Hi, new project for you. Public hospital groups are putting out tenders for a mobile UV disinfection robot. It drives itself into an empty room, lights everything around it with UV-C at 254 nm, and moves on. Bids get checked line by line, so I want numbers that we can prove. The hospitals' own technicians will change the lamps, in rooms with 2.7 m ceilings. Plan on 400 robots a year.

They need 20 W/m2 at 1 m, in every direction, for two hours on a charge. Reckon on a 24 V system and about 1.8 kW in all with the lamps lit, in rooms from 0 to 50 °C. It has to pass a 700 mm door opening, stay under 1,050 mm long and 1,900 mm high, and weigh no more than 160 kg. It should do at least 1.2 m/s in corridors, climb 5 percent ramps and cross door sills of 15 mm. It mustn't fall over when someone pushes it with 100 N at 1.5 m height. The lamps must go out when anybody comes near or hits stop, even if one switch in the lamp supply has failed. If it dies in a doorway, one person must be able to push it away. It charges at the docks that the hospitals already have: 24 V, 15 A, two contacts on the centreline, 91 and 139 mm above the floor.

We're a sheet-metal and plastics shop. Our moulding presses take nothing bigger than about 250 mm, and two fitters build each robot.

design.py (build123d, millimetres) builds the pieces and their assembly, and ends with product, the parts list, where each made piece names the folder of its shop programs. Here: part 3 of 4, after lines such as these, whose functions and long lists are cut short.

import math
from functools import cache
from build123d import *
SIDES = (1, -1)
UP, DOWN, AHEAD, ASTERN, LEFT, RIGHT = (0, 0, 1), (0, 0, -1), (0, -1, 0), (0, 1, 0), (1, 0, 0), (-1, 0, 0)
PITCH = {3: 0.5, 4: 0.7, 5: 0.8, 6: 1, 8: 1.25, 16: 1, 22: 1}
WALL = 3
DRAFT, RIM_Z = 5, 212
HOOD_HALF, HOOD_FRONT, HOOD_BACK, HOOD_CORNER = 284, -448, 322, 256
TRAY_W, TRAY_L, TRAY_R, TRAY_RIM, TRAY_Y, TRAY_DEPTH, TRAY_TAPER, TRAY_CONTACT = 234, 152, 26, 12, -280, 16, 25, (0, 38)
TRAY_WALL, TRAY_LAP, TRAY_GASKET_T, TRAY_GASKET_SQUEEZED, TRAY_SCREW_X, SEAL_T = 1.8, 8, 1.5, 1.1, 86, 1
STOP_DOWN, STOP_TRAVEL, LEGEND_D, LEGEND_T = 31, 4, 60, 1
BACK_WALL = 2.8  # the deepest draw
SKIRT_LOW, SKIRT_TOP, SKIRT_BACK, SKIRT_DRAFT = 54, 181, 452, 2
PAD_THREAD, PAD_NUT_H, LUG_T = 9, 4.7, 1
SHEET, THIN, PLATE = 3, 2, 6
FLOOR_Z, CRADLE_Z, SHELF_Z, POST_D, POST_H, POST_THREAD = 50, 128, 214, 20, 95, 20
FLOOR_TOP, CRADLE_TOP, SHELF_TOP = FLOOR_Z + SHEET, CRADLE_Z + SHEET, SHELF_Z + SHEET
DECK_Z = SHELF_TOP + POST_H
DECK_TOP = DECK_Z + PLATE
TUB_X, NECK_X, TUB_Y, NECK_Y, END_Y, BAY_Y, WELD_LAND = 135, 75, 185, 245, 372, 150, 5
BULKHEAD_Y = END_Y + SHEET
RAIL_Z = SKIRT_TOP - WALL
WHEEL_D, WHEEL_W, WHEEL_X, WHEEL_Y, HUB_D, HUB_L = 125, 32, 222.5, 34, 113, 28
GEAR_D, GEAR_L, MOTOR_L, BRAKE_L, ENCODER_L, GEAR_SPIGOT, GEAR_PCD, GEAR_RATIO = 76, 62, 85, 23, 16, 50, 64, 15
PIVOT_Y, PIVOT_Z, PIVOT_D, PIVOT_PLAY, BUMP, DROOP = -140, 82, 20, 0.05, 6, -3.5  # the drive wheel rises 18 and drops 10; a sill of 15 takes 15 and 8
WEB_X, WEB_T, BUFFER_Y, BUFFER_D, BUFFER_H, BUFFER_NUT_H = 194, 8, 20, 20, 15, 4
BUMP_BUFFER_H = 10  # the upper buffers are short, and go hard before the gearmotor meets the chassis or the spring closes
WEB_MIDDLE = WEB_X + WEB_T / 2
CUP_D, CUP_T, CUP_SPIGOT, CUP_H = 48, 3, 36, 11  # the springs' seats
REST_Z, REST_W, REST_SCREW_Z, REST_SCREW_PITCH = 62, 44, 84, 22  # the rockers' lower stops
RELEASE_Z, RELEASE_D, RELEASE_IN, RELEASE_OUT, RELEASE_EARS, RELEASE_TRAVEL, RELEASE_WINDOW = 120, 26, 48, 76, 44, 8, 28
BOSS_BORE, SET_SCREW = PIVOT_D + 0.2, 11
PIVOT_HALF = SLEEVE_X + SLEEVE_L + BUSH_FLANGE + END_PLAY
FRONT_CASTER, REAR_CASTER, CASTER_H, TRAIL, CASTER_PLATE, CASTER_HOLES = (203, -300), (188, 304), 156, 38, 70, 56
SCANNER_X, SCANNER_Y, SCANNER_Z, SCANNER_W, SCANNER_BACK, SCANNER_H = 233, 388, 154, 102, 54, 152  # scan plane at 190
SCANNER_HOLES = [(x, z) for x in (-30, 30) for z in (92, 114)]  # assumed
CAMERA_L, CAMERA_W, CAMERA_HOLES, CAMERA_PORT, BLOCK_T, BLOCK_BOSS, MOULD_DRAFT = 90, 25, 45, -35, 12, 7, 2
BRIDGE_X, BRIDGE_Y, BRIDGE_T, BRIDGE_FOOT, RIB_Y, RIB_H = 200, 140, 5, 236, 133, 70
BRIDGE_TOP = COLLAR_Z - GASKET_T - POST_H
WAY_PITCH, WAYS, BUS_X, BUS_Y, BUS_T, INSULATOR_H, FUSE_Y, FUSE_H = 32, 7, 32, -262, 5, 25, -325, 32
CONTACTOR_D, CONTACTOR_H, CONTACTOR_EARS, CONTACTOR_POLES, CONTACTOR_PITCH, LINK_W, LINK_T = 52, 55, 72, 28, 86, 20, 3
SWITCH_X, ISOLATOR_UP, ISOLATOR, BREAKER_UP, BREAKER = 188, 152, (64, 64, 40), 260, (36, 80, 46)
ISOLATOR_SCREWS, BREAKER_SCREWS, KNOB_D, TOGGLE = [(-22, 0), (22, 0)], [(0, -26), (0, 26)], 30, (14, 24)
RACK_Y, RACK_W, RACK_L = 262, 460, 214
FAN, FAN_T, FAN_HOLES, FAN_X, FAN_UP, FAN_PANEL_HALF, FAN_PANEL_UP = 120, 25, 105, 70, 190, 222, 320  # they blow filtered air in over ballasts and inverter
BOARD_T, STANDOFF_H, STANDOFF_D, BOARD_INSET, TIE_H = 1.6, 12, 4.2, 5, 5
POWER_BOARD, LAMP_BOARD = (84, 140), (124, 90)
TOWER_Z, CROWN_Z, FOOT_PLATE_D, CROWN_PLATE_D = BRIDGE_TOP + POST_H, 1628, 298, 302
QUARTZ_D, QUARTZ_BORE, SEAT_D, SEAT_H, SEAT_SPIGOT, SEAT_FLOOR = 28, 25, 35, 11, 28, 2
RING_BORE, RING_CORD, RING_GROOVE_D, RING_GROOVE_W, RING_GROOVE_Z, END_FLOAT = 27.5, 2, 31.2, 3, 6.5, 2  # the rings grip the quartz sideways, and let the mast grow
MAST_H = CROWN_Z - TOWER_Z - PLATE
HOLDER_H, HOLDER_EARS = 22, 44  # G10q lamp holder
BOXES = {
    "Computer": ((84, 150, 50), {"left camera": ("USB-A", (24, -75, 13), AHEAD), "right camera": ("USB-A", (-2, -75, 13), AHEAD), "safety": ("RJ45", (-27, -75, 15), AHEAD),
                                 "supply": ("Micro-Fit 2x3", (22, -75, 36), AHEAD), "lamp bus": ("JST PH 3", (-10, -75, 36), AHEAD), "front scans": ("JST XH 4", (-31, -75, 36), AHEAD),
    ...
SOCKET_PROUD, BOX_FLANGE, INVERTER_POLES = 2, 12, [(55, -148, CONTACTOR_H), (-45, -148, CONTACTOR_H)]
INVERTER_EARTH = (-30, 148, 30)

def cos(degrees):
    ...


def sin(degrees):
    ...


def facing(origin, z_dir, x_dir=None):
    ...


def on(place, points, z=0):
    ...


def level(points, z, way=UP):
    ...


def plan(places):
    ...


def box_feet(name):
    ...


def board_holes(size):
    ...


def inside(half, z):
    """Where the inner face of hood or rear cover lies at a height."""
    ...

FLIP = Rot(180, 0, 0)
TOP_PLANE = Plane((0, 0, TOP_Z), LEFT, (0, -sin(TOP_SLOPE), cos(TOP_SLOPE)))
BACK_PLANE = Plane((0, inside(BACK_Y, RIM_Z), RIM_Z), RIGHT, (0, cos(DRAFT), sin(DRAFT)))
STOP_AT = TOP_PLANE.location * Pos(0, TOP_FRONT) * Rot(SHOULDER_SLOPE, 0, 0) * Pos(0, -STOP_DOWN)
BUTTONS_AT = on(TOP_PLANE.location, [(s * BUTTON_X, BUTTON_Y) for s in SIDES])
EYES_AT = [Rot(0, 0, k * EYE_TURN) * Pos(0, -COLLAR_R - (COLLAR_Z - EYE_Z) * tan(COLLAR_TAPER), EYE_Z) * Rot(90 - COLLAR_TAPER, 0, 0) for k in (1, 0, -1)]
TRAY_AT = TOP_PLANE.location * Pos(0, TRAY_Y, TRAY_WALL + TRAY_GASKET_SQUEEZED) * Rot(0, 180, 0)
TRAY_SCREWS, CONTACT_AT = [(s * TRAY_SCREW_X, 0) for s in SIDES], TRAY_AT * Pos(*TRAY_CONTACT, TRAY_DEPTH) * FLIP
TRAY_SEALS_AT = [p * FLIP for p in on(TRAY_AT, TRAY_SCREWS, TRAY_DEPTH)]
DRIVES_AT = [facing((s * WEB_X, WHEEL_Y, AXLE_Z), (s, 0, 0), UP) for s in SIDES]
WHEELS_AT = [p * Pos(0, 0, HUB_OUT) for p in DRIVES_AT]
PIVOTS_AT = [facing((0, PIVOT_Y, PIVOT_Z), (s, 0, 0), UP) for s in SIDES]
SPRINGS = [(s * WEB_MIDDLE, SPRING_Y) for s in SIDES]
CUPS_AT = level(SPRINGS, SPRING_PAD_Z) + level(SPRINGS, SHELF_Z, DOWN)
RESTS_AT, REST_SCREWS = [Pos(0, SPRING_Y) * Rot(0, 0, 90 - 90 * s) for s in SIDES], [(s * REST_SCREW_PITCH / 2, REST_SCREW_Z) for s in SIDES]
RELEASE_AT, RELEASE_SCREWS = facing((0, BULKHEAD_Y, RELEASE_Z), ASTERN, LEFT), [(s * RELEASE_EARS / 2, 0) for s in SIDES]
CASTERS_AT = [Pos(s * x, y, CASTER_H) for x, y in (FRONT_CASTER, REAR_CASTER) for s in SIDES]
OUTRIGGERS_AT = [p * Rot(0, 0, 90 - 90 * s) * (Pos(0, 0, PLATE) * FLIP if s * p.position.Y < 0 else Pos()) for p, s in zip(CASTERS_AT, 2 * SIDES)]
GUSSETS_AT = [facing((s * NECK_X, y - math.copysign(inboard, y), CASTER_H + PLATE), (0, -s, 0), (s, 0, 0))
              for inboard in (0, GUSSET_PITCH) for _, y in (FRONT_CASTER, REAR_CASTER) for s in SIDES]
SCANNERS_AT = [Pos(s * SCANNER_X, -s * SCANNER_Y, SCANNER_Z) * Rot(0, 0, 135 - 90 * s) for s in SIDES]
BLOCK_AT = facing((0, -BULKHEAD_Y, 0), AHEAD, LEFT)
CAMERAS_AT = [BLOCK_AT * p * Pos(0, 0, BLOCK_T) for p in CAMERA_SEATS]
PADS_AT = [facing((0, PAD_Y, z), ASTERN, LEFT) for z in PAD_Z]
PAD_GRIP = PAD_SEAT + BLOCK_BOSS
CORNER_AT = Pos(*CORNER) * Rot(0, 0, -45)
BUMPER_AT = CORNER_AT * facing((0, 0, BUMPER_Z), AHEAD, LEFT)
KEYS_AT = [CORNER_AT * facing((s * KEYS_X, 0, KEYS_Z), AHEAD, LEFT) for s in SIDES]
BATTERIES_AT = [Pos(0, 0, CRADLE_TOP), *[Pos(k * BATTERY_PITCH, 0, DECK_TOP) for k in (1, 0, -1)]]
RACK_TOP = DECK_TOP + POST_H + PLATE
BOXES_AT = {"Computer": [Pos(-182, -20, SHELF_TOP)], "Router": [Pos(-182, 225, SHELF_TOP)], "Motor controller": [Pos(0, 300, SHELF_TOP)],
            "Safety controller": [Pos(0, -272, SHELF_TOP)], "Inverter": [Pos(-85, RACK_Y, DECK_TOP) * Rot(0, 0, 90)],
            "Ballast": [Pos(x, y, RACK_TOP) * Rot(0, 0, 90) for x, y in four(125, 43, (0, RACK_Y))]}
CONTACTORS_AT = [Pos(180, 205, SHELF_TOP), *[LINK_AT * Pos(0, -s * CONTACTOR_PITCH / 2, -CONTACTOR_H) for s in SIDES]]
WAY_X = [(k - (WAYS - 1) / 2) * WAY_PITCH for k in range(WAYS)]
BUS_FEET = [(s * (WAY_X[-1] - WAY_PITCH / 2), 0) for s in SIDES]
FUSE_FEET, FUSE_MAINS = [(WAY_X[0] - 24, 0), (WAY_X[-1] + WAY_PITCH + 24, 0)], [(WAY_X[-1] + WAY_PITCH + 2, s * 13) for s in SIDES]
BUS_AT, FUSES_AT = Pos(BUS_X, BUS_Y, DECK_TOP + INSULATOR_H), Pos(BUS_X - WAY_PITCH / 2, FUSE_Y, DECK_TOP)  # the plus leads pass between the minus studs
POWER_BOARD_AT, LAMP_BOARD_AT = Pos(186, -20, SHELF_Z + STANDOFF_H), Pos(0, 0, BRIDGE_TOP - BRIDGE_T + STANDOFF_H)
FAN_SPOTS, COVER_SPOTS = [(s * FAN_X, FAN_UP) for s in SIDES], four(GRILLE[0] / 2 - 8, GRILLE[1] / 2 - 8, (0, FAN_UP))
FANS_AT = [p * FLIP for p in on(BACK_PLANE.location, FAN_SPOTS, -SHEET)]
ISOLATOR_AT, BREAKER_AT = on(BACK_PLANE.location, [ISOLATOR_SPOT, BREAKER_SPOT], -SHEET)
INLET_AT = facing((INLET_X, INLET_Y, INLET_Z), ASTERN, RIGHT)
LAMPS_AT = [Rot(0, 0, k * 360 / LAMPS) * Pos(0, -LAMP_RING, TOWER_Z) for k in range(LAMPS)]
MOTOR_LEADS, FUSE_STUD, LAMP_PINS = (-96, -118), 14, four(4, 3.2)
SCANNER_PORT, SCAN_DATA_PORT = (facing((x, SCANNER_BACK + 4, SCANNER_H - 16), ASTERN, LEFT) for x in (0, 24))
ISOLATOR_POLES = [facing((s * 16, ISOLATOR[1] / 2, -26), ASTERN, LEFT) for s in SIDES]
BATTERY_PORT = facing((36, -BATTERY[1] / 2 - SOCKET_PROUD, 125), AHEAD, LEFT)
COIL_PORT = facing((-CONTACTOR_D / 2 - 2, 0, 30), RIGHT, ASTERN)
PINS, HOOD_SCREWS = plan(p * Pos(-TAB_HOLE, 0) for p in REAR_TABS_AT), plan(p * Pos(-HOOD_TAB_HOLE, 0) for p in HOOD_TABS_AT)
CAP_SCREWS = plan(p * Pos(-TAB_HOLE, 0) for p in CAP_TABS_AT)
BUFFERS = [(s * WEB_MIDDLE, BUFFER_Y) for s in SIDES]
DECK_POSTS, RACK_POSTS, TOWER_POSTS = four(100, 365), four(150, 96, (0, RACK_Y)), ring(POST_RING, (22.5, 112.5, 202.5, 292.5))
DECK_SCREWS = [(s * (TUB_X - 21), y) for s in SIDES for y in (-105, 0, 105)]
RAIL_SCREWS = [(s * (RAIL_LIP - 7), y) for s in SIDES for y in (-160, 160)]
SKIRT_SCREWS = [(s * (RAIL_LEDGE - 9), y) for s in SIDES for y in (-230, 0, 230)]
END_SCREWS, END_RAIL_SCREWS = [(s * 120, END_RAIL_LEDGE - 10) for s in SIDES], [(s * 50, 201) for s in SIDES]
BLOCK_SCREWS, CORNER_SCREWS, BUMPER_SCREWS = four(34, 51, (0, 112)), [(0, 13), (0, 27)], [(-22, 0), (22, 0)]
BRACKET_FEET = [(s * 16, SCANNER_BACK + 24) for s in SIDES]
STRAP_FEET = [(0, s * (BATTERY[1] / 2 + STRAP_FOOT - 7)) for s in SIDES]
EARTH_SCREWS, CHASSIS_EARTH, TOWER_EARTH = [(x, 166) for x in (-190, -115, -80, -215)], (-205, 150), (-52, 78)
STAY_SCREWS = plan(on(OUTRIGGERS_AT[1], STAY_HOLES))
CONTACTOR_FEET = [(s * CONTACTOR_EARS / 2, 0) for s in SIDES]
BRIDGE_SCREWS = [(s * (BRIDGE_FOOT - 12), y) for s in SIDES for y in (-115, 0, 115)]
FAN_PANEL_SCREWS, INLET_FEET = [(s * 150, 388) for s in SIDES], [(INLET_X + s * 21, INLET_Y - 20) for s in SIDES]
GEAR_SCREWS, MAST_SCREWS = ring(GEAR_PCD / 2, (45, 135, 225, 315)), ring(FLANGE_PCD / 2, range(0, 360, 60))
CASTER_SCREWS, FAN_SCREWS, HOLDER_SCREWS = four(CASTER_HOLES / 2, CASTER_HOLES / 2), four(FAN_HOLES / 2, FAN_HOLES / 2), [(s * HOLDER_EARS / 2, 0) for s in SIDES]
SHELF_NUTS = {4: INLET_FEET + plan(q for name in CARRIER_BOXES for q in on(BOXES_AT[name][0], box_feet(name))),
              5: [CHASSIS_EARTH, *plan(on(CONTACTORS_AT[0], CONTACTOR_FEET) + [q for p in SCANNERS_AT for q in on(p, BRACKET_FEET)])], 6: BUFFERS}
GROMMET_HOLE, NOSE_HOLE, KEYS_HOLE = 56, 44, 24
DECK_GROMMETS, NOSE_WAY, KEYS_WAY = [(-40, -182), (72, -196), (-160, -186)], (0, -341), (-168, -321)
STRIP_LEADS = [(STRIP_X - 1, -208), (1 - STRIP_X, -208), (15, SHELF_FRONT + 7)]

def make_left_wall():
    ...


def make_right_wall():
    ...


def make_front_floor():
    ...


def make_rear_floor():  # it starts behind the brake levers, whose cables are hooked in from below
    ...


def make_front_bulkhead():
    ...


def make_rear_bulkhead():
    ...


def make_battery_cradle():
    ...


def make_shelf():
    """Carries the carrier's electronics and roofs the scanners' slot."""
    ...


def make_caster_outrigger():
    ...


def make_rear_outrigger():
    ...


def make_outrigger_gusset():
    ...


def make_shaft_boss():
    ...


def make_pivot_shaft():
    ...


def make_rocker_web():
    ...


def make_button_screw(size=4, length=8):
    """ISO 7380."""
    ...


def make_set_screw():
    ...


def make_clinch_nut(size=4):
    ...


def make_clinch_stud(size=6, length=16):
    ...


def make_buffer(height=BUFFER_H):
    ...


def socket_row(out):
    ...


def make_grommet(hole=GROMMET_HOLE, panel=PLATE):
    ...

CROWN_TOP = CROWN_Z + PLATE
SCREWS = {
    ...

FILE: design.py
    (4, 8): {"side rails": level(RAIL_SCREWS, SHELF_TOP), "end rails": [facing((x, s * (BULKHEAD_Y + THIN), z), (0, s, 0)) for s in SIDES for x, z in END_RAIL_SCREWS],
             "skirts": level(SKIRT_SCREWS, SKIRT_TOP), "end panels": level([(x, s * y) for x, y in END_SCREWS for s in SIDES], SKIRT_TOP),
             "inlet bracket": level(INLET_FEET, SHELF_TOP + SHEET), "isolator": on(ISOLATOR_AT, ISOLATOR_SCREWS, SHEET), "stay": level(STAY_SCREWS, CASTER_H + PLATE + SHEET),
             "corner": on(CORNER_AT, CORNER_SCREWS, SHELF_TOP), "bumper": [p * FLIP for p in on(BUMPER_AT, BUMPER_SCREWS, -THIN)], "release": on(RELEASE_AT, RELEASE_SCREWS, THIN),
             **{name: [q for p in places for q in on(p, box_feet(name), THIN)] for name, places in BOXES_AT.items()}},
    (4, 12): {"cap": level(CAP_SCREWS, CROWN_Z, DOWN), "rear cover": on(BACK_PLANE.location, COVER_SPOTS, BACK_WALL + THIN), "hood": level(HOOD_SCREWS, SHELF_Z, DOWN),
              "tray": [p * Pos(0, 0, SEAL_T) for p in TRAY_SEALS_AT]},
    (4, 20): {"dock block": on(BLOCK_AT, BLOCK_SCREWS, BLOCK_T)},
    (5, 10): {**{f"scanner {k}": [p * facing((x, SCANNER_BACK + SHEET, z), ASTERN) for x, z in SCANNER_HOLES] for k, p in enumerate(SCANNERS_AT, 1)},
              "scanner feet": [q for p in SCANNERS_AT for q in on(p, BRACKET_FEET, SHELF_TOP + SHEET - SCANNER_Z)],
              "lower strap": on(BATTERIES_AT[0], STRAP_FEET, THIN), "upper straps": [q for p in BATTERIES_AT[1:] for q in on(p, STRAP_FEET, THIN)],
              "drive contactor": on(CONTACTORS_AT[0], CONTACTOR_FEET, 4), "lamp contactors": [q for p in CONTACTORS_AT[1:] for q in on(p, CONTACTOR_FEET, 4)],
              "fuse block": on(FUSES_AT, FUSE_FEET, 4), "fan panel": level(FAN_PANEL_SCREWS, DECK_TOP + SHEET), "earth": level(EARTH_SCREWS, RACK_TOP + LUG_T),
              "chassis earth": level([CHASSIS_EARTH], SHELF_TOP + LUG_T), "tower earth": level([TOWER_EARTH], TOWER_Z - LUG_T, DOWN)},
    (5, 16): {**{f"gearbox {k}": on(p, GEAR_SCREWS, WEB_T) for k, p in enumerate(DRIVES_AT, 1)}, **{f"spring seat {k}": [p * Pos(0, 0, CUP_H)] for k, p in enumerate(CUPS_AT, 1)}},
    (6, 10): {f"caster {k}": [q * FLIP for q in on(p, CASTER_SCREWS, -SHEET)] for k, p in enumerate(CASTERS_AT, 1)},

    (6, 12): {"busbar": on(BUS_AT, BUS_FEET, BUS_T), "bridge": level(BRIDGE_SCREWS, DECK_TOP + BRIDGE_T),
              **{f"rocker stop {k}": [p * facing((TUB_X + PLATE, y, z), LEFT) for y, z in REST_SCREWS] for k, p in enumerate(RESTS_AT, 1)}},
    (6, 16): {f"wheel {k}": [p * Pos(0, 0, HUB_L + 2)] for k, p in enumerate(WHEELS_AT, 1)},
    (8, 16): {"pivot": [p * Pos(0, 0, PIVOT_HALF + 2) for p in PIVOTS_AT], "under shelf": level(DECK_POSTS, SHELF_Z, DOWN), "rack": level(RACK_POSTS, RACK_TOP),
              "mast foot": level(MAST_SCREWS, TOWER_Z, DOWN), "mast head": level(MAST_SCREWS, CROWN_TOP)},
    (8, 20): {"deck": level(DECK_POSTS, DECK_TOP), "under deck": level(RACK_POSTS, DECK_Z, DOWN), "tower": level(TOWER_POSTS, TOWER_Z + PLATE),
              "under bridge": level(TOWER_POSTS, BRIDGE_TOP - BRIDGE_T, DOWN)},
}
M6_POLES = on(FUSES_AT, [(x, FUSE_STUD) for x in WAY_X], FUSE_H) + on(BUS_AT, [(x, 0) for x in WAY_X], BUS_T) + [BOXES_AT["Inverter"][0] * Pos(*INVERTER_EARTH)]
MAIN_POLES = on(FUSES_AT, FUSE_MAINS, FUSE_H) + [ISOLATOR_AT * p for p in ISOLATOR_POLES]
M8_POLES = [p * Pos(0, -s * CONTACTOR_POLES / 2, CONTACTOR_H) for p in CONTACTORS_AT for s in SIDES] + [BOXES_AT["Inverter"][0] * Pos(*p) for p in INVERTER_POLES] + MAIN_POLES

# Self-clinching parts, by the copy that they are pressed into
CLINCHED = {
    "Clinch nut M4": {"Shelf-1": level(SHELF_NUTS[4], SHELF_Z, DOWN), "Corner bracket-1": level(plan(on(CORNER_AT, CORNER_SCREWS)), SHELF_Z - THIN, DOWN),
                      "Front bulkhead-1": [facing((x, -END_Y, z), ASTERN) for x, z in END_RAIL_SCREWS + BLOCK_SCREWS],
                      "Rear bulkhead-1": [facing((x, END_Y, z), AHEAD) for x, z in END_RAIL_SCREWS] + [p * FLIP for p in on(RELEASE_AT, RELEASE_SCREWS, -SHEET)],
                      **{f"Hood tab-{k}": level([point], SHELF_TOP + SHEET) for k, point in enumerate(HOOD_SCREWS, 1)},
                      **{f"Tray tab-{k}": on(TRAY_AT, [point], TRAY_DEPTH + TRAY_WALL + THIN) for k, point in enumerate(TRAY_SCREWS, 1)},
                      **{f"Side rail-{k}": [facing((x, y, z - THIN), DOWN) for points, z in ((RAIL_SCREWS, SHELF_Z), (SKIRT_SCREWS, RAIL_Z)) for x, y in points if x * s > 0]
                         for k, s in enumerate(SIDES, 1)},
                      **{f"End rail-{k}": level([(x, s * y) for x, y in END_SCREWS], RAIL_Z - THIN, DOWN) for k, s in enumerate(SIDES, 1)},
                      "Fan panel-1": [p * FLIP for p in on(BACK_PLANE.location, COVER_SPOTS, -SHEET)],
                      **{f"Cap tab-{k}": level([point], CROWN_TOP + SHEET) for k, point in enumerate(CAP_SCREWS, 1)}},
    "Clinch nut M5": {"Shelf-1": level(SHELF_NUTS[5], SHELF_Z, DOWN) + level(SPRINGS, SHELF_TOP), "Battery cradle-1": level(STRAP_FEET, CRADLE_Z, DOWN)},
    "Clinch nut M6": {"Shelf-1": level(SHELF_NUTS[6], SHELF_Z, DOWN),
                      **{wall: level(points, DECK_Z - SHEET, DOWN) + [p * facing((TUB_X - SHEET, y, z), RIGHT) for y, z in REST_SCREWS]
                         for wall, points, p in zip(("Left wall-1", "Right wall-1"), (DECK_SCREWS[:3], DECK_SCREWS[3:]), RESTS_AT)}},
    "Clinch stud M4": {"Fan panel-1": [q for p in FANS_AT for q in on(p, FAN_SCREWS, -SHEET)]},
    "Clinch stud M6": {"Shelf-1": level(PINS, SHELF_Z), "Busbar-1": on(BUS_AT, [(x, 0) for x in WAY_X])},
    "Standoff": {"Shelf-1": on(POWER_BOARD_AT, board_holes(POWER_BOARD), -STANDOFF_H), "Tower bridge-1": on(LAMP_BOARD_AT, board_holes(LAMP_BOARD), -STANDOFF_H)},
}


def clinch_parts(*kinds):
    """Name, host and place of each."""
    return [(f"{kind}-{k}", host, place) for kind in kinds for k, (host, place) in enumerate(((host, p) for host, places in CLINCHED[kind].items() for p in places), 1)]


def clinch_places(kind):
    return [place for _, _, place in clinch_parts(kind)]


def clinch_steps(sheet):
    """Nuts come from their own side; studs and standoffs go through from the far one."""
    ways = {}
    for name, host, place in clinch_parts(*CLINCHED):
        if host == sheet:
            ways.setdefault((tuple(way(place)), 10) if "nut" in name else (tuple(way(place, DOWN)), 40), []).append(name)
    return [put(parts, *move) for move, parts in ways.items()]


def put_clinched(sheet, *move):
    return [group(sheet.lower(), sheet, *clinch_steps(sheet)), put(f"@{sheet.lower()}", *move)]


def placed_screws(size, length):
    screw = make_button_screw(size, length)
    return [place * screw for places in SCREWS[size, length].values() for place in places]


def screws(*jobs):
    """The names of the screws that do these jobs."""
    return [f"Screw M{size}x{length}-{k}" for (size, length), table in SCREWS.items()
            for k, job in enumerate((job for job, places in table.items() for _ in places), 1) if job in jobs]


def copies(piece, places):
    return [place * piece for place in places]


def names(piece, last, first=1):
    return [f"{piece}-{k}" for k in range(first, last + 1)]


def put(what, way=UP, travel=60):
    return {"put": [what] if isinstance(what, str) else what, "from": way, "travel": travel}


def led_in(what, *moves):
    return {"put": what, "path": [[round(v * travel, 2) for v in direction] for direction, travel in moves]}


def group(name, first, *steps):
    return {"group": name, "steps": [{"put": [first] if isinstance(first, str) else first}, *steps]}


def spot(place, point=(0, 0, 0)):
    return [round(v, 3) for v in (place * Pos(*point)).position]


def way(place, direction=UP):
    return [round(b - a, 5) for a, b in zip(place.position, (place * Pos(*direction)).position)]


def thread(male, size, start, end):
    return {"male": male, "d": size, "pitch": PITCH[size], "from": start, "to": end}


# Wiring
# Rails
#   24 V bus   4 batteries, 40 A fuse each, through the isolator on the back to the loads' fuses; all return to the minus busbar
#   drive      30 A fuse, drive contactor, motor controller 2 x 30 A peak; each motor, with its brake and encoder, on its own harness
#   carrier    20 A fuse, power board: computer 1.5 A, safety controller with both scanners 1.3 A, motor controller's logic, encoders, brakes and precharge 1.2 A,
#              router 0.2 A, status lights 0.6 A, lamp board with fans, buzzer and presence sensors 0.7 A
#   lamps      100 A fuse, two contactors in series, inverter (70 A, and 80 A with the batteries low), breaker on the back, 230 V 7 A to four twin ballasts, 2 A to each lamp
#   earth      straight from the inverter's stud to the ballast plate, and from there to chassis, tower and ballasts; each lead has its own screw, in an uncoated thread
#   5 V        the computer's USB ports, 0.4 A to each camera; a converter on the lamp board, 1 A to the tablet in its tray
#   3.3 V      one converter on each board
# The stop button and the scanners reach the safety controller in two channels. It stops the drives through both STO inputs, which also set the brakes, and after the
# stop button through the drive contactor as well. It listens to both encoders to choose the scanners' fields, and holds the drives off while the brake release is pulled.
# SAFE_A and SAFE_B each feed one lamp contactor, which the lamp board can only open. Both fall with the stop button, a scanner, the loop through the presence sensors'
# contacts (CLEAR), or the Wi-Fi link to the tablet on the room's door. All three contactors report back by mirror contacts, and each ballast reports whether its lamps burn.
# The power board senses a plugged-in charger, and the computer then holds the drives off.

TIE_MOUNTS, TIE_HOSTS, HARNESSES = [], [], []
FREE_LENGTHS = {  # between the ends and holds of each harness, run by run
    "Left motor": [230, 230, 75, 90], "Right motor": [230, 230, 75, 90], "Drive feed": [85, 33, 185, 115, 115, 95, 165, 95, 115, 41],
    "Drive contactor coil": [195, 115, 115, 120], "Drive safety link": [170, 120, 120, 240, 310], "Drive bus": [65, 135, 60], "Front scanner": [115],
    "Front scan data": [210, 360], "Rear scanner": [180, 185, 185, 115], "Rear scan data": [100, 175], "Left camera": [325, 185], "Right camera": [340, 195],
    "Safety network": [185, 64], "Router network": [85], "Dock lead": [105, 43, 155, 140, 105, 120, 180], "Charger lead": [145, 165, 110],
    "Carrier feed": [85, 33, 205, 78, 140], "Rear supplies": [170, 125, 150, 120],
    "Carrier loom": [105, 95, 100, 100, 120, 95, 135, 125, 140, 100, 90, 130, 90, 100, 165, 105, 120, 70, 145, 95, 120, 85, 80], "Battery riser": [150],
    "Battery lead 1": [89, 54, 100], "Battery lead 2": [95, 50, 210], "Battery lead 3": [95, 50, 105], "Battery lead 4": [95, 50, 94],
    "Isolator leads": [215, 250, 129, 119, 155, 113, 123], "Lamp feed": [225, 175, 130, 119, 88, 205], "Inverter lead": [115], "Mains lead 1": [80, 125, 260],
    "Mains lead 2": [155], "Mains lead 3": [135], "Mains lead 4": [155], "Inverter earth lead": [115], "Earth lead": [175], "Chassis earth lead": [150, 165],
    "Left lamp leads": [150, 230, 225, 150, 130], "Left tower leads": [130, 170, 135, 185, 240], "Right lamp leads": [150, 225, 230, 130, 150, 175],
    "Right tower leads": [130, 170, 135, 185, 220, 115], "Lamp unit link": [220, 115, 95, 135, 140, 130], "Lamp contactor coils": [125, 95, 95, 210, 80, 160],
    "Rack signals": [105, 110, 175, 90, 105, 105, 210, 210, 210, 210], "Hood link": [120, 130, 110, 250], "Hood controls": [135, 340, 125, 125, 240, 95, 95, 70, 50],
}


class Harness:
    def __init__(self, name, after, tied=None, **ends):
        """A harness that is made up with a sub-assembly is tied down at a later step."""
        self.tied = {"after": tied} if tied else {}
        self.entry = {"name": name, "after": after, "ends": ends, "holds": {}, "runs": [], "wires": [], "cables": []}
        self.lengths = iter(FREE_LENGTHS.get(name, ()))
        HARNESSES.append(self.entry)

    def hold(self, **hold):
        name = f"h{len(self.entry['holds']) + 1}"
        self.entry["holds"][name] = hold
        return name

    def tie(self, host, at, along, bundle, up=UP, **more):
        """A cable tie on an adhesive mount."""
        TIE_MOUNTS.append(mount := facing(at, up, along))
        TIE_HOSTS.append(host)
        return self.hold(tie=f"Tie mount-{len(TIE_MOUNTS)}", at=spot(mount, (0, 0, TIE_H + bundle / 2)), along=way(mount, LEFT), **self.tied, **more)

    def on_shelf(self, x, y, heading, bundle):
        return self.tie("Shelf-1", (x, y, SHELF_TOP), (cos(heading), sin(heading), 0), bundle)

    def on_bridge(self, x, y, heading, bundle):
        return self.tie("Tower bridge-1", (x, y, BRIDGE_TOP), (cos(heading), sin(heading), 0), bundle)

    def on_box(self, box, along, bundle):
        return self.tie(f"{box}-1", spot(BOXES_AT[box][0], (0, 0, BOXES[box][0][2])), along, bundle)

    def in_bay(self, side, y, z, bundle):
        return self.tie("Left wall-1" if side > 0 else "Right wall-1", (side * (TUB_X - SHEET), y, z), ASTERN, bundle, (-side, 0, 0))

    def run(self, *stations, **cover):
        via = []
        for station in stations[:-1]:
            via += [station, next(self.lengths, 0)] if isinstance(station, str) else [station]
        self.entry["runs"].append({"via": [*via, stations[-1]], **cover})

    def wire(self, net, start, end, kind, amps):
        self.entry["wires"].append([net, start, end, kind, amps])

    def wires(self, start, end, size, amps, cores, first=1, last=1):
        """Cores are "net colour"; they take the pins in turn at both ends."""
        for k, (net, colour) in enumerate(core.split() for core in cores):
            self.wire(net, f"{start}.{first + k}", f"{end}.{last + k}", f"{size} {colour}", amps)

    def cable(self, kind, diameter, start, end, amps, cores=()):
        cores = [[net, str(k), str(k), colour, amps] for k, (net, colour) in enumerate((core.split() for core in cores), 1)]
        self.entry["cables"].append({"kind": kind, "d": diameter, "from": start, "to": end, **({"cores": cores} if cores else {"amps": amps})})


def port(copy, plug, place, **more):
    return {"on": copy, "by": plug, "at": spot(place), "out": way(place), "row": way(place, LEFT), **more}


def socket(box, name, k=1, **more):
    plug, at, out = BOXES[box][1][name]
    return port(f"{box}-{k}", plug, BOXES_AT[box][k - 1] * facing(at, out, socket_row(out)) * Pos(0, 0, SOCKET_PROUD), keyed="label and length", **more)


def header(board, ref, **more):
    return {"board": f"{board} board-1", "ref": ref, **more}


def lug(copy, size, stud, out, **more):
    return {"on": copy, "by": f"ring M{size}", "at": spot(stud), "out": out, "row": way(stud), **more}


def bus_lugs(k):
    """One way of the fuse block, and the busbar's stud behind it."""
    out = LEFT if k == WAYS - 1 else ASTERN
    return {"plus": lug("Fuse block-1", 6, M6_POLES[k], ASTERN, after=UPPER_WIRING), "minus": lug("Busbar-1", 6, M6_POLES[WAYS + k], out, after=UPPER_WIRING)}


def earth_lug(k, out, **more):
    return lug("Ballast plate-1", 5, Pos(*EARTH_SCREWS[k], RACK_TOP), out, **more)


def bus_fork(k):
    return BUS_X + WAY_X[k] - WAY_PITCH / 4


def to_bus(harness, hold, k):
    harness.run(hold, (M6_POLES[k].position.X, BUS_Y, DECK_TOP + 42), "plus")
    harness.run(hold, "minus")


def back_of(copy, place, depth, by="solder", **more):
    return port(copy, by, place * Pos(0, 0, -depth) * FLIP, **more)


DOCK_WIRING, LOWER_WIRING, UPPER_WIRING, RACK_WIRING = "Pad nut-2", screws("lower strap")[-1], screws("lamp board")[-1], screws("Ballast")[-1]
HOOD_WIRING, TOWER_WIRING = "Panel nut M22-3", screws("holders")[-1]
LIVE = screws("tower")[-1]  # no battery is plugged in before every terminal has its nut and cap
CAN, UNIT_SUPPLY = ["CANH white", "CANL blue", "GND black"], ["UNIT24 red", "GND black"]
STOP_LOOP = ["STOP_A orange", "STOP_B violet", "BACK_A brown", "BACK_B grey", "SAFE_A red", "SAFE_B pink", "START green", "CLEAR yellow", "MIRROR white"]
ENCODER_PAIRS = ("CLK_P", "CLK_N", "DATA_P", "DATA_N")
CORE_COLOURS = ("white", "brown", "green", "yellow", "grey", "pink", "blue", "red", "black", "violet", "grey-pink", "red-blue")  # DIN 47100
LAMP_AMPS, BUS_AMPS = 80, 107
DECK_PLUG, BATTERY_PLUG, HOOD_PLUG = (*DECK_GROMMETS[2], DECK_Z - 28), (*DECK_GROMMETS[0], DECK_TOP + 30), (-30, -190, 505)


def wire_drives():
    for k, (s, side, place) in enumerate(zip(SIDES, ("left", "right"), DRIVES_AT), 1):
        phases, signals = (port(f"Drive motor stator-{k}", "lead", place * facing((GEAR_D / 2 + 6, 0, z), LEFT, UP)) for z in MOTOR_LEADS)
        h = Harness(f"{side.title()} motor", LOWER_WIRING, phases=phases, signals=signals, drive=socket("Motor controller", f"{side} motor"), feedback=socket("Motor controller", f"{side} encoder"))
        tie = h.on_shelf(s * 60, 172, 90 + s * 22, 10)
        h.run("phases", (s * 100, 48, 180), (s * 85, 110, 222), tie, cover="braid")
        h.run("signals", (s * 78, 48, 185), (s * 76, 110, 226), tie)
        h.run(tie, "drive")
        h.run(tie, "feedback")
        h.wires("phases", "drive", "AWG14 silicone", 11, [f"U{k} yellow", f"V{k} green", f"W{k} blue"])
        h.cable("8x0.14 screened robot cable", 5.2, "signals", "feedback", 0.4,
                [f"{net}{k} {colour}" for net, colour in zip(("ENC5V", "ENC0V", *ENCODER_PAIRS, "BRAKE_P", "BRAKE_N"), CORE_COLOURS)])

    h = Harness("Drive feed", LOWER_WIRING, **bus_lugs(4), line=lug("Contactor-1", 8, M8_POLES[0], (-1, -1, 0)), load=lug("Contactor-1", 8, M8_POLES[1], ASTERN), drive=socket("Motor controller", "supply"))
    fork, front, back, join = h.hold(at=(bus_fork(4), -222, 358), along=ASTERN), h.in_bay(1, -110, 289, 8), h.in_bay(1, 110, 289, 8), h.hold(at=(130, 308, 242), along=(-2, 1, 0))
    to_bus(h, fork, 4)
    h.run(fork, (66, -196, 330), (75, -185, 290), (110, -150, 288), front, h.in_bay(1, 0, 289, 8), back)
    h.run(back, "line")
    h.run(back, (120, 170, 275), h.on_shelf(128, 245, 60, 5), (155, 285, 235), join)
    h.run("load", (172, 275, 258), join)
    h.run(join, "drive")
    h.wire("DRIVE_FUSED", "plus.1", "line.1", "6 mm2 red", 22)
    h.wire("DRIVE24", "load.1", "drive.2", "6 mm2 red", 22)
    h.wire("GND", "minus.1", "drive.1", "6 mm2 black", 22)

    h = Harness("Drive contactor coil", LOWER_WIRING, safety=socket("Safety controller", "contactor"), coil=port("Contactor-1", "JST XH 4", CONTACTORS_AT[0] * COIL_PORT, keyed="label"))
    h.run("safety", (105, -235, 255), *[h.in_bay(1, y, 228, 4) for y in (-110, 0, 110)], (122, 185, 245), "coil", cover="twisted")
    h.wires("safety", "coil", "AWG22", 0.2, ["DRIVE_COIL red", "DRIVE_COIL_BACK black", "DRIVE_MIRROR white", "DRIVE_MIRROR_BACK grey"])

    h = Harness("Drive safety link", LOWER_WIRING, safety=socket("Safety controller", "drive"), drive=socket("Motor controller", "safety"),
                release=back_of("Brake release-1", RELEASE_AT * Pos(0, -7), RELEASE_IN, "lead"))
    front, back = (h.in_bay(-1, y, 255, 8) for y in (-115, 115))
    h.run("safety", (-50, -200, 245), (-110, -165, 252), front, h.in_bay(-1, 0, 255, 8), back)
    h.run(back, (-105, 200, 258), (-125, 275, 240), "drive")
    h.run(back, (-112, 138, 215), (-60, 200, 175), (0, 290, 130), "release", cover="sleeve")
    nets = ["STO_A", "STO_A_BACK", "STO_B", "STO_B_BACK", *[f"{net}{k}" for k in (1, 2) for net in ENCODER_PAIRS]]
    h.cable("6x2x0.14 screened twisted-pair cable", 6.5, "safety", "drive", 0.05, [f"{net} {colour}" for net, colour in zip(nets, CORE_COLOURS)])
    h.wires("safety", "release", "AWG24", 0.01, ["BRAKED orange", "BRAKED_BACK brown"], first=len(nets) + 1)

    h = Harness("Drive bus", LOWER_WIRING, computer=socket("Computer", "drive bus"), drive=socket("Motor controller", "bus"))
    h.run("computer", h.tie("Right wall-1", (-TUB_X, 116, 255), ASTERN, 3, RIGHT), h.on_shelf(-100, 232, 90, 3), "drive", cover="twisted")
    h.wires("computer", "drive", "AWG24", 0.05, CAN)


def wire_sensors():
    for k, end in enumerate(("front", "rear"), 1):
        h = Harness(f"{end.title()} scanner", LOWER_WIRING, scanner=port(f"Safety laser scanner-{k}", "M12 8", SCANNERS_AT[k - 1] * SCANNER_PORT), safety=socket("Safety controller", f"{end} scanner"))
        h.run("scanner", *([] if end == "front" else [h.on_shelf(-120, 175, -90, 6), h.in_bay(-1, 0, 226, 6), h.on_shelf(-95, -168, -50, 6)]), "safety")
        h.cable("8x0.25 screened cable", 6, "scanner", "safety", 0.4,
                [f"{net}{k} {colour}" for net, colour in zip(("OSSD_A", "SCAN24_", "OSSD_B", "FIELD_A", "NOT_A", "FIELD_B", "SCAN0V_", "NOT_B"), CORE_COLOURS)])
        h = Harness(f"{end.title()} scan data", LOWER_WIRING, scanner=port(f"Safety laser scanner-{k}", "M8 4", SCANNERS_AT[k - 1] * SCAN_DATA_PORT), computer=socket("Computer", f"{end} scans"))
        h.run("scanner", *([(130, -274, 292), h.on_box("Safety controller", RIGHT, 4.5), (-130, -268, 284), (-212, -200, 268)] if end == "front" else [h.on_box("Router", AHEAD, 4.5)]), "computer")
        h.cable("2x2x0.14 screened twisted-pair cable", 4.5, "scanner", "computer", 0.05, [f"SCAN_{net}{k} {colour}" for net, colour in zip(("TX_P", "TX_N", "RX_P", "RX_N"), CORE_COLOURS)])

    for k, (s, side) in enumerate(zip(SIDES, ("left", "right")), 1):
        h = Harness(f"{side.title()} camera", DOCK_WIRING, LOWER_WIRING, camera=port(f"Depth camera-{k}", "USB-C", CAMERAS_AT[k - 1] * Pos(0, CAMERA_PORT) * FLIP),
                    computer=socket("Computer", f"{side} camera", after=LOWER_WIRING))
        h.run("camera", (s * 42, -330, 105), (s * 12 - 8, -335, 160), (-8, s * 5 - 341, 215), (-45, s * 5 - 332, 248), h.on_shelf(s * 12 - 125, s * 9 - 290, 125, 4), (-165 + s * 8, -205, 242), "computer")
        h.cable("USB cable", 4, "camera", "computer", 0.4)

    for name, box in (("safety", "Safety controller"), ("router", "Router")):
        h = Harness(f"{name.title()} network", LOWER_WIRING, computer=socket("Computer", name), unit=socket(box, "computer"))
        h.run("unit", *([(-165, -248, 255), h.on_shelf(-205, -180, 100, 4)] if name == "safety" else []), "computer")
        h.cable("Cat6", 4, "computer", "unit", 0.1)


def wire_carrier():
    low, high = (lug(f"Pad stud-{k}", 5, p * Pos(0, 0, PAD_GRIP + PAD_NUT_H), (1, 0, 1)) for k, p in enumerate(PADS_AT, 1))
    h = Harness("Dock lead", DOCK_WIRING, LOWER_WIRING, low=low, high=high, board=header("Power", "J2", keyed="length", after=LOWER_WIRING))
    riser = h.hold(at=(12, -350, 185), along=UP)
    h.run("low", (32, -355, 135), riser)
    h.run("high", riser)
    h.run(riser, (10, -345, 220), (40, -335, 245), h.on_shelf(105, -315, 30, 8), h.on_shelf(200, -225, 65, 8), h.on_shelf(230, -130, 80, 8), h.on_shelf(238, -15, 90, 8), (238, 45, 250), (215, 58, 290), "board", cover="braid")
    h.wire("DOCK", "high.1", "board.2", "AWG12 silicone red", 15)
    h.wire("GND", "low.1", "board.1", "AWG12 silicone black", 15)

    h = Harness("Charger lead", LOWER_WIRING, inlet=back_of("Charge socket-1", INLET_AT, 26, "spade 4.8", pitch=10), board=header("Power", "J3", keyed="length"))
    h.run("board", (182, 62, 275), h.on_shelf(222, 130, 75, 7), (230, 205, 230), h.on_shelf(222, 285, 105, 7), "inlet", cover="braid")
    h.wires("board", "inlet", "AWG14 silicone", 10, ["GND black", "CHARGER red"])

    h = Harness("Carrier feed", LOWER_WIRING, **bus_lugs(5), board=header("Power", "J1", keyed="the only XT60 with sockets in the plug"))
    fork = h.hold(at=(bus_fork(5), -222, 358), along=ASTERN)
    to_bus(h, fork, 5)
    h.run(fork, (84, -200, 330), (95, -195, 280), (135, -160, 280), *[h.tie("Left wall-1", (TUB_X, y, 295), ASTERN, 8, LEFT) for y in (-115, -40)], (200, 15, 292), "board")
    h.wire("+24V", "plus.1", "board.2", "AWG12 silicone red", 15)
    h.wire("GND", "minus.1", "board.1", "AWG12 silicone black", 15)

    h = Harness("Rear supplies", LOWER_WIRING, board=header("Power", "J9", keyed="label"), router=socket("Router", "supply"), logic=socket("Motor controller", "logic"))
    fork = h.on_shelf(115, 180, 140, 4)
    h.run("board", (155, 70, 258), fork, cover="twisted")
    h.run(fork, h.on_shelf(0, 192, 180, 3), "router", cover="twisted")
    h.run(fork, (98, 215, 228), (98, 258, 237), "logic", cover="twisted")
    h.wires("board", "router", "AWG22", 0.2, ["ROUTER24 red", "GND black"])
    h.wires("board", "logic", "AWG22", 1.2, ["CONTROL24 red", "GND black"], first=3)

    strips = {name: port(copy, "lead", facing((x, y, SHELF_Z), UP, ASTERN), pitch=1.4)
              for name, copy, (x, y) in zip(("left", "right", "front"), ("Side light strip-1", "Side light strip-2", "Front light strip-1"), STRIP_LEADS)}
    h = Harness("Carrier loom", LOWER_WIRING, **strips, **{ref: header("Power", ref) for ref in ("J4", "J5", "J6", "J7", "J8")},
                computer=socket("Computer", "supply"), bus=socket("Computer", "lamp bus"), safety=socket("Safety controller", "supply"), loop=socket("Safety controller", "stop loop"),
                reset=socket("Safety controller", "reset"), power_key=back_of("Power button-1", KEYS_AT[0], 28, pitch=5), reset_key=back_of("Reset button-1", KEYS_AT[1], 28, pitch=5),
                deck={"by": "Micro-Fit 2x7", "at": DECK_PLUG, "out": DOWN, "row": LEFT, "mates": "Lamp unit link.deck"})
    start, left, middle, right = h.on_shelf(188, -140, -90, 9), h.on_shelf(135, -210, -150, 8), h.on_shelf(10, -219, 180, 7), h.on_shelf(-110, -219, 180, 8)
    keys = h.on_shelf(-170, -280, -90, 4)
    for ref, x in (("J8", 165), ("J4", 184), ("J5", 196), ("J6", 206), ("J7", 216)):
        h.run(ref, (x, -95, 265), start)
    h.run(start, left, middle, right, cover="braid")
    h.run(start, (225, -190, 238), (258, -206, 240), "left")
    h.run(left, (100, -250, 235), "safety")
    h.run(left, h.on_shelf(95, -280, -105, 4), (78, -335, 245), h.on_shelf(58, -385, -125, 4), (22, -426, 238), "front")
    h.run("loop", (-85, -245, 255), (-80, -222, 235), right)
    h.run("reset", (-125, -262, 262), (-165, -250, 238), keys)
    h.run(right, (-155, -235, 228), keys)
    h.run(right, h.on_shelf(-222, -215, 180, 4), (-258, -210, 238), "right")
    h.run(right, (-150, -160, 255), "computer")
    h.run(right, (-150, -200, 240), "deck")
    h.run("bus", (-185, -150, 248), (-168, -178, 250), "deck")
    for key, (x, y) in (("power_key", (3, -3)), ("reset_key", (-3, 3))):
        h.run(keys, (KEYS_WAY[0] + x, KEYS_WAY[1] + y + 4, SHELF_TOP), key)
    for pin, net, colour, amps in ((1, "COMPUTER24", "red", 1), (2, "COMPUTER24", "red", 1), (3, "CANH", "white", 0.05), (4, "GND", "black", 1), (5, "GND", "black", 1), (6, "CANL", "blue", 0.05)):
        h.wire(net, f"J4.{pin}", f"computer.{pin}", f"AWG22 {colour}", amps)
    h.wires("J5", "safety", "AWG20", 1.3, ["SAFETY24 red", "GND black"])
    h.wires("J7", "power_key", "AWG24", 0.01, ["POWER blue", "GND black"])
    h.wires("reset", "reset_key", "AWG24", 0.01, ["RESET yellow", "RESET_BACK white"])
    for k, strip in enumerate(strips, 1):
        for pin, (net, colour) in enumerate((("LIGHTS24", "white"), ("RED", "red"), ("GREEN", "green"), ("BLUE", "blue"))):
            h.wire(net, f"J8.{3 * pin + k}", f"{strip}.{pin + 1}", f"AWG24 {colour}", 0.25)
    h.wires("loop", "deck", "AWG24", 0.2, STOP_LOOP)
    h.wires("J6", "deck", "AWG22", 0.7, UNIT_SUPPLY, last=10)
    h.wires("bus", "deck", "AWG24", 0.05, CAN, last=12)


def wire_lamp_supply():
    inline = {"by": "SB50", "at": BATTERY_PLUG, "row": LEFT}  # the lower battery is plugged above the deck, like the others
    h = Harness("Battery riser", LOWER_WIRING, battery=port("Battery-1", "SB50", BATTERIES_AT[0] * BATTERY_PORT), deck={**inline, "out": DOWN, "mates": "Battery lead 1.battery"})
    h.run("battery", (20, -192, 250), (-25, -190, 268), "deck")
    h.wires("battery", "deck", "10 mm2", 27, ["BATTERY1 red", "GND black"])
    for k, fuse in ((1, 1), (2, 3), (3, 2), (4, 0)):
        x, plug = bus_fork(fuse), {**inline, "out": UP, "mates": "Battery riser.deck"} if k == 1 else port(f"Battery-{k}", "SB50", BATTERIES_AT[k - 1] * BATTERY_PORT)
        h = Harness(f"Battery lead {k}", UPPER_WIRING, **bus_lugs(fuse), battery={**plug, "after": LIVE})
        fork = h.hold(at=(x, -228, 390), along=UP) if k == 1 else h.hold(at=(x, -215, 380), along=(0, 1, 1))
        to_bus(h, fork, fuse)
        h.run(fork, *{1: [(x, -205, 420)], 2: [(70, -210, 440), (140, -200, 445)]}.get(k, []), "battery")
        h.wire(f"BATTERY{k}", "battery.1", "plus.1", "10 mm2 red", 27)
        h.wire("GND", "battery.2", "minus.1", "10 mm2 black", 27)

    h = Harness("Isolator leads", RACK_WIRING, **{name: lug(copy, 8, pole, out) for name, pole, (copy, out) in
                                                  zip(("loads", "batteries", "switched", "line"), MAIN_POLES, 2 * [("Fuse block-1", (2, 1, 0))] + 2 * [("Battery isolator-1", way(ISOLATOR_AT, DOWN))])})
    front, middle, back = (h.tie("Tower bridge-1", (BRIDGE_X, y, 397), ASTERN, 17, LEFT) for y in (-125, 0, 115))
    last = h.tie("Ballast plate-1", (205, RACK_Y, RACK_TOP - PLATE), ASTERN, 17, DOWN)
    h.run("loads", (200, -255, 380), front)
    h.run("batteries", (215, -275, 380), front)
    h.run(front, middle, back, last)
    h.run(last, "line")
    h.run(last, (185, 325, 404), "switched")
    h.wire("BANK", "batteries.1", "line.1", "35 mm2 silicone red", BUS_AMPS)
    h.wire("BUS", "switched.1", "loads.1", "35 mm2 silicone red", BUS_AMPS)

    h = Harness("Lamp feed", UPPER_WIRING, **bus_lugs(6), line=lug("Contactor-2", 8, M8_POLES[2], AHEAD), inverter=lug("Inverter-1", 8, M8_POLES[7], LEFT))
    front, middle, back = (h.tie("Tower bridge-1", (BRIDGE_X, y, 355), ASTERN, 15, LEFT) for y in (-125, 0, 115))
    h.run("plus", (M6_POLES[6].position.X, BUS_Y, DECK_TOP + 42), (135, -210, 360), (195, -170, 358), front)
    h.run("minus", (195, -215, 350), front)
    h.run(front, middle, back)
    h.run(back, "line")
    h.run(back, (195, 172, 350), (135, 205, 368), "inverter")
    h.wire("LAMP_FUSED", "plus.1", "line.1", "25 mm2 silicone red", LAMP_AMPS)
    h.wire("GND", "minus.1", "inverter.1", "25 mm2 silicone black", LAMP_AMPS)
    h = Harness("Inverter lead", UPPER_WIRING, start=lug("Contactor-3", 8, M8_POLES[5], RIGHT), end=lug("Inverter-1", 8, M8_POLES[6], LEFT))
    h.run("start", "end")
    h.wire("LAMP24", "start.1", "end.1", "25 mm2 silicone red", LAMP_AMPS)

    chain = [socket("Inverter", "mains"), *[socket("Ballast", f"mains {letter}", k) for k, letters in ((3, "ba"), (1, "ba"), (2, "ab"), (4, "ab")) for letter in letters]]
    line, load = (port("Mains breaker-1", "ferrule", BREAKER_AT * facing((0, -s * BREAKER[1] / 2, -BREAKER[2] / 2), (0, -s, 0), LEFT), pitch=BREAKER[0] / 2) for s in SIDES)
    h = Harness("Mains lead 1", RACK_WIRING, start=chain[0], line=line, load=load, end=chain[1])
    h.run("start", "line", cover="grey sleeve")
    h.run("load", (-190, 340, 540), "end", cover="grey sleeve")
    h.run("start", (-215, 382, 385), (-216, 375, 470), (-210, 325, 515), "end")
    h.wires("start", "line", "1.5 mm2 600 V", 7, ["L_IN brown", "N_IN blue"])
    h.wires("load", "end", "1.5 mm2 600 V", 7, ["L brown", "N blue"])
    h.wire("PE", "start.3", "end.3", "1.5 mm2 600 V green-yellow", 0)
    for k, (start, end) in enumerate(zip(chain[2::2], chain[3::2]), 1):
        h = Harness(f"Mains lead {k + 1}", RACK_WIRING, start=start, end=end)
        x, y, z = ((a + b) / 2 for a, b in zip(start["at"], end["at"]))
        h.run("start", (x, y, z + 50), "end", cover="grey sleeve")
        h.wires("start", "end", "1.5 mm2 600 V", 7 * (4 - k) / 4, ["L brown", "N blue"])
        h.wire("PE", "start.3", "end.3", "1.5 mm2 600 V green-yellow", 0)
    h = Harness("Inverter earth lead", UPPER_WIRING, inverter=lug("Inverter-1", 6, M6_POLES[-1], AHEAD), stud=earth_lug(3, RIGHT, after=RACK_WIRING))
    h.run("inverter", (-240, 185, 365), (-243, 170, 405), "stud")
    h.wire("PE", "inverter.1", "stud.1", "2.5 mm2 green-yellow", 0)
    h = Harness("Earth lead", RACK_WIRING, ballast=chain[-1], stud=earth_lug(0, AHEAD))
    h.run("ballast", (-195, 195, 515), (-192, 150, 470), (-190, 145, 435), "stud")
    h.wire("PE", "ballast.3", "stud.1", "1.5 mm2 green-yellow", 0)
    h = Harness("Chassis earth lead", LOWER_WIRING, chassis=lug("Shelf-1", 5, Pos(*CHASSIS_EARTH, SHELF_TOP), RIGHT), stud=earth_lug(1, (-1, -1, 0), after=RACK_WIRING))
    tie = h.tie("Deck-1", (-228, 161, DECK_TOP), LEFT, 3, after=RACK_WIRING)
    h.run("chassis", (-245, 152, 240), (-256, 158, 305), tie, (-190, 155, 330), (-150, 148, 390), "stud")
    h.wire("PE", "chassis.1", "stud.1", "1.5 mm2 green-yellow", 0)

def wire_lamp_unit():
    for s, side, ballasts, lamps in ((1, "Left", (1, 2), (4, 3, 2, 1)), (-1, "Right", (3, 4), (6, 7, 8, 5))):
        plugs = [socket("Ballast", f"lamp {letter}", k) for k in ballasts for letter in "ab"]
        inline = {"by": "Mini-Fit 2x8" if s > 0 else "Mini-Fit 2x9", "at": (s * 90, -30, 552), "row": LEFT}
        base = Harness(f"{side} lamp leads", RACK_WIRING, **{f"ballast{k}": plug for k, plug in zip(lamps, plugs)}, tower={**inline, "out": ASTERN, "mates": f"{side} tower leads.base"})
        tower = Harness(f"{side} tower leads", TOWER_WIRING, **{f"lamp{k}": back_of(f"Lamp holder-{k}", LAMPS_AT[k - 1], HOLDER_H, "spring", pitch=4) for k in lamps},
                        base={**inline, "out": AHEAD, "mates": f"{side} lamp leads.tower", "after": "@tower"})
        low, high = base.on_bridge(s * 88, 122, -90, 9), tower.tie("Lower lamp plate-1", (s * 86, -30, TOWER_Z), ASTERN, 7, DOWN)
        base.run(low, "tower", cover="white sleeve")
        tower.run("base", (s * 76, -76, 585), high)
        ways = [[(84, 30, 605), (75, 65, 582), (88, 88, 580)], [(88, 10, 610), (100, 22, 590), (120, 10, 580)], [(90, 5, 608), (104, -10, 595), (108, -50, 585), (98, -82, 578)],
                [(78, 10, 612), (55, 0, 610), (45, -55, 605), (15, -108, 582)] if s > 0 else [(75, 30, 610), (30, 85, 595), (5, 120, 580)]]
        for n, (k, plug, points) in enumerate(zip(lamps, plugs, ways)):
            x, y, _ = plug["at"]
            cores = [f"LAMP{k}_A1 white", f"LAMP{k}_A2 white", f"LAMP{k}_B1 blue", f"LAMP{k}_B2 blue"]
            base.run(f"ballast{k}", (x - s * 8, y - 30, 502 + (y - 150) / 5), (s * 95, 160, 545), low, cover="white sleeve")
            base.wires(f"ballast{k}", "tower", "AWG20 PTFE 600 V", 2, cores, last=4 * n + 1)
            tower.run(high, *[(s * a, b, c) for a, b, c in points], f"lamp{k}", cover="white sleeve")
            tower.wires("base", f"lamp{k}", "AWG20 PTFE 600 V", 2, cores, first=4 * n + 1)
    base.entry["ends"]["stud"] = earth_lug(2, LEFT)
    base.run("stud", (-55, 160, 450), (-80, 160, 530), low)
    base.wire("PE", "stud.1", "tower.17", "AWG16 PTFE green-yellow", 0)
    tower.entry["ends"]["stud"] = lug("Lower lamp plate-1", 5, Pos(*TOWER_EARTH, TOWER_Z) * FLIP, (-1, -2, 0))
    tower.run(high, (-80, 30, 615), "stud")
    tower.wire("PE", "base.17", "stud.1", "AWG16 PTFE green-yellow", 0)

    h = Harness("Lamp unit link", UPPER_WIRING, **{ref: header("Lamp", ref) for ref in ("J1", "J2", "J3")},
                deck={"by": "Micro-Fit 2x7", "at": DECK_PLUG, "out": UP, "row": LEFT, "mates": "Carrier loom.deck"})
    top = h.on_bridge(-145, -5, 30, 7)
    h.run("deck", (*DECK_PLUG[:2], 345), h.tie("Bridge rib-2", (-168, -RIB_Y - SHEET / 2, 495), UP, 7, AHEAD), (-168, -135, 547), h.on_bridge(-170, -85, 90, 7), top, cover="braid")
    for ref, y in (("J1", 20), ("J2", 0), ("J3", -18)):
        h.run(top, (-75, y, 585), ref)
    h.wires("deck", "J3", "AWG24", 0.2, STOP_LOOP)
    h.wires("deck", "J1", "AWG22", 0.7, UNIT_SUPPLY, first=10)
    h.wires("deck", "J2", "AWG24", 0.05, CAN, first=12)

    h = Harness("Lamp contactor coils", UPPER_WIRING, board=header("Lamp", "J6"), **{f"coil{k}": port(f"Contactor-{k + 1}", "JST XH 4", CONTACTORS_AT[k] * COIL_PORT, keyed="length") for k in (1, 2)})
    foot = h.tie("Deck-1", (112, 195, DECK_TOP), ASTERN, 4)
    h.run("board", (75, 25, 575), h.on_bridge(145, 22, 30, 4), h.on_bridge(165, 105, 90, 4), (165, 143, 538), h.tie("Bridge rib-1", (165, RIB_Y + SHEET / 2, 490), DOWN, 4, ASTERN), (115, 148, 370), foot, cover="sleeve")
    for k, feed, before, behind in ((1, "SAFE_A", "STOP_B", "MIRROR1"), (2, "SAFE_B", "MIRROR1", "MIRROR")):
        h.run(foot, (118, CONTACTORS_AT[k].position.Y + 8 - 12 * k, 340), f"coil{k}")
        h.wires("board", f"coil{k}", "AWG24", 0.2, [f"{feed} red", f"COIL{k} black", f"{before} violet", f"{behind} white"], first=4 * k - 3)

    h = Harness("Rack signals", RACK_WIRING, board=header("Lamp", "J7"), status=header("Lamp", "J8"), **{f"ballast{k}": socket("Ballast", "status", k) for k in range(1, 5)},
                **{f"fan{k}": port(f"Fan-{k}", "lead", p * Pos(-s * 38, -55, FAN_T)) for k, s, p in zip((1, 2), SIDES, FANS_AT)})
    top, first, last = h.on_bridge(30, 115, 90, 5), *(h.tie("Ballast plate-1", (0, y, RACK_TOP), ASTERN, 5) for y in (205, 290))
    h.run("board", (30, 55, 578), top)
    h.run("status", (14, 55, 575), top)
    h.run(top, (15, 160, 500), first, last, cover="sleeve")
    for k in (1, 2):
        h.run(last, f"fan{k}")
        h.wire("VIN", f"board.{k}", f"fan{k}.1", "AWG24 red", 0.2)
        h.wire("FANS", f"board.{k + 2}", f"fan{k}.2", "AWG24 black", 0.2)
    for k, tie in enumerate((last, first, last, first), 1):
        x, y, z = h.entry["ends"][f"ballast{k}"]["at"]
        h.run(tie, (x / 8, y, z - 20), (x / 3, y, z + 14), (0.85 * x, y, z + 24), f"ballast{k}", cover="twisted")
        h.wires("status", f"ballast{k}", "AWG24", 0.01, ["VIN red", f"LIT{k} white"], first=2 * k - 1)


def wire_hood():
    inline = {"by": "Micro-Fit 2x9", "at": HOOD_PLUG, "row": ASTERN}  # plugged through the hatch
    start, ready, eye_supply = ["VIN red", "START green", "START_LIGHT white"], ["VIN red", "READY blue", "READY_LIGHT white"], ["VIN red", "GND black"]
    h = Harness("Hood link", UPPER_WIRING, board=header("Lamp", "J4"), charge=header("Lamp", "J5"), hood={**inline, "out": LEFT, "mates": "Hood controls.base"},
                tray=back_of("Tablet contact-1", CONTACT_AT, 12, "JST XH 2"))
    tie = h.on_bridge(22, -125, 90, 7)
    h.run("board", (20, -55, 582), tie, cover="braid")
    h.run("charge", (-25, -55, 572), tie)
    h.run(tie, (22, -165, 525), "hood", cover="braid")
    h.run(tie, (40, -175, 520), (45, -215, 480), (10, -228, 480), "tray", cover="twisted")  # long enough to lift the tray and unplug it
    h.wires("board", "hood", "AWG24", 0.05, [*STOP_LOOP[:4], *start, *ready, *3 * eye_supply, "STOP_A orange", "CLEAR yellow"])
    h.wires("charge", "tray", "AWG22", 1, ["+5V red", "GND black"])

    h = Harness("Hood controls", HOOD_WIRING, base={**inline, "out": RIGHT, "mates": "Hood link.hood", "after": "@hood"}, stop=back_of("Emergency stop switch-1", STOP_AT, 36 - LEGEND_T, pitch=4),
                start=back_of("Hood button-1", BUTTONS_AT[0], 28, pitch=4), ready=back_of("Hood button-2", BUTTONS_AT[1], 28, pitch=4),
                **{f"eye{k}": back_of(f"Presence sensor-{k}", p, 12, "JST PH 4", keyed="label", exit=way(p, AHEAD)) for k, p in enumerate(EYES_AT, 1)})
    roof = TOP_PLANE.offset(-WALL)
    beside = h.tie("Hood-1", roof.from_local_coords((-140, TRAY_Y + 50)), roof.y_dir, 5, -roof.z_dir)
    nose = h.tie("Hood-1", (0, -inside(-HOOD_FRONT, 440), 440), LEFT, 4, (0, cos(DRAFT), -sin(DRAFT)))
    h.run("base", (-115, -190, 520), beside, cover="braid")
    h.run(beside, (-168, -290, 500), (-140, -360, 465), (-60, -412, 442), nose, cover="braid")
    h.run(beside, (-140, -268, 490), (-139, -285, 478), "ready")
    h.run(nose, (32, -395, 440), (15, -358, 452), "stop")
    h.run(nose, (70, -405, 442), (130, -330, 465), "start")
    h.wires("base", "stop", "AWG24", 0.05, STOP_LOOP[:4])
    h.wires("base", "start", "AWG24", 0.05, start, first=5)
    h.wires("base", "ready", "AWG24", 0.05, ready, first=8)
    fork = h.hold(at=(-52, -158, 556), along=(2, 0, 1))
    h.run("base", (-72, -180, 520), fork, cover="braid")
    for k in (1, 2, 3):
        h.run(fork, f"eye{k}")
        h.wires("base", f"eye{k}", "AWG24", 0.01, eye_supply, first=9 + 2 * k)
    for net, before, behind in (("STOP_A", "base.17", "eye1.3"), ("EYE1", "eye1.4", "eye2.3"), ("EYE2", "eye2.4", "eye3.3"), ("CLEAR", "eye3.4", "base.18")):
        h.wire(net, before, behind, "AWG24 yellow", 0.01)


def harnesses():
    for wire_up in (wire_drives, wire_sensors, wire_carrier, wire_lamp_supply, wire_lamp_unit, wire_hood):
        wire_up()
    return HARNESSES


def tie_steps(*hosts, off=10):
    """Sticks the tie mounts onto these copies, those that face one way together."""
    facing_ways = {}
    for name, mount, host in zip(names("Tie mount", len(TIE_HOSTS)), TIE_MOUNTS, TIE_HOSTS):
        if host in hosts:
            facing_ways.setdefault(tuple(way(mount)), []).append(name)
    return [put(mounts, out, 120) if out[2] else led_in(mounts, (out, off), (UP, 220)) for out, mounts in facing_ways.items()]


if __name__ == "__main__":
    ON_EDGE = Plane.YZ.location
    QUARTZ_L = MAST_H + PLATE - 2 * SEAT_FLOOR - END_FLOAT
    wiring = harnesses()
    assembly = Compound(children=[
        make_left_wall(),  # Left wall-1
        make_right_wall(),  # Right wall-1
        Pos(0, 0, FLOOR_Z) * Rot(0, 0, 180) * make_front_floor(),  # Front floor-1
        Pos(0, 0, FLOOR_Z) * make_rear_floor(),  # Rear floor-1
        facing((0, -END_Y, 0), AHEAD, LEFT) * make_front_bulkhead(),  # Front bulkhead-1
        facing((0, END_Y, 0), ASTERN, RIGHT) * make_rear_bulkhead(),  # Rear bulkhead-1
        Pos(0, 0, CRADLE_Z) * make_battery_cradle(),  # Battery cradle-1
        Pos(0, 0, SHELF_Z) * make_shelf(),  # Shelf-1
        *copies(make_caster_outrigger(), OUTRIGGERS_AT[:2]),  # Caster outrigger
        *copies(make_rear_outrigger(), OUTRIGGERS_AT[2:]),  # Rear outrigger
        *copies(make_outrigger_gusset(), GUSSETS_AT),  # Outrigger gusset
        *copies(make_shaft_boss(), [p * Pos(0, 0, TUB_X) for p in PIVOTS_AT]),  # Shaft boss
        PIVOTS_AT[0] * make_pivot_shaft(),  # Pivot shaft-1
        *copies(make_set_screw(), level([(s * (TUB_X + SET_SCREW), PIVOT_Y) for s in SIDES], PIVOT_Z - (PIVOT_D - PIVOT_PLAY) / 2 - 10, DOWN)),  # Set screw
        *copies(make_buffer(BUMP_BUFFER_H), level(BUFFERS, SHELF_Z - BUFFER_NUT_H)),  # Rocker bump buffer
        *copies(make_buffer(), level(SPRINGS, REST_Z, DOWN)),  # Rocker buffer
        *copies(make_clinch_nut(4), clinch_places("Clinch nut M4")),  # Clinch nut M4
        *copies(make_clinch_nut(5), clinch_places("Clinch nut M5")),  # Clinch nut M5
        *copies(make_clinch_nut(6), clinch_places("Clinch nut M6")),  # Clinch nut M6
        *copies(make_clinch_stud(4, 35), clinch_places("Clinch stud M4")),  # Clinch stud M4
        *copies(make_clinch_stud(6, 16), clinch_places("Clinch stud M6")),  # Clinch stud M6
        Pos(*NOSE_WAY, SHELF_Z) * make_grommet(NOSE_HOLE, SHEET),  # Nose grommet-1
        Pos(*KEYS_WAY, SHELF_Z) * make_grommet(KEYS_HOLE, SHEET),  # Corner grommet-1
        *copies(make_rocker_web(), [Pos(s * WEB_MIDDLE) * ON_EDGE for s in SIDES]),  # Rocker web
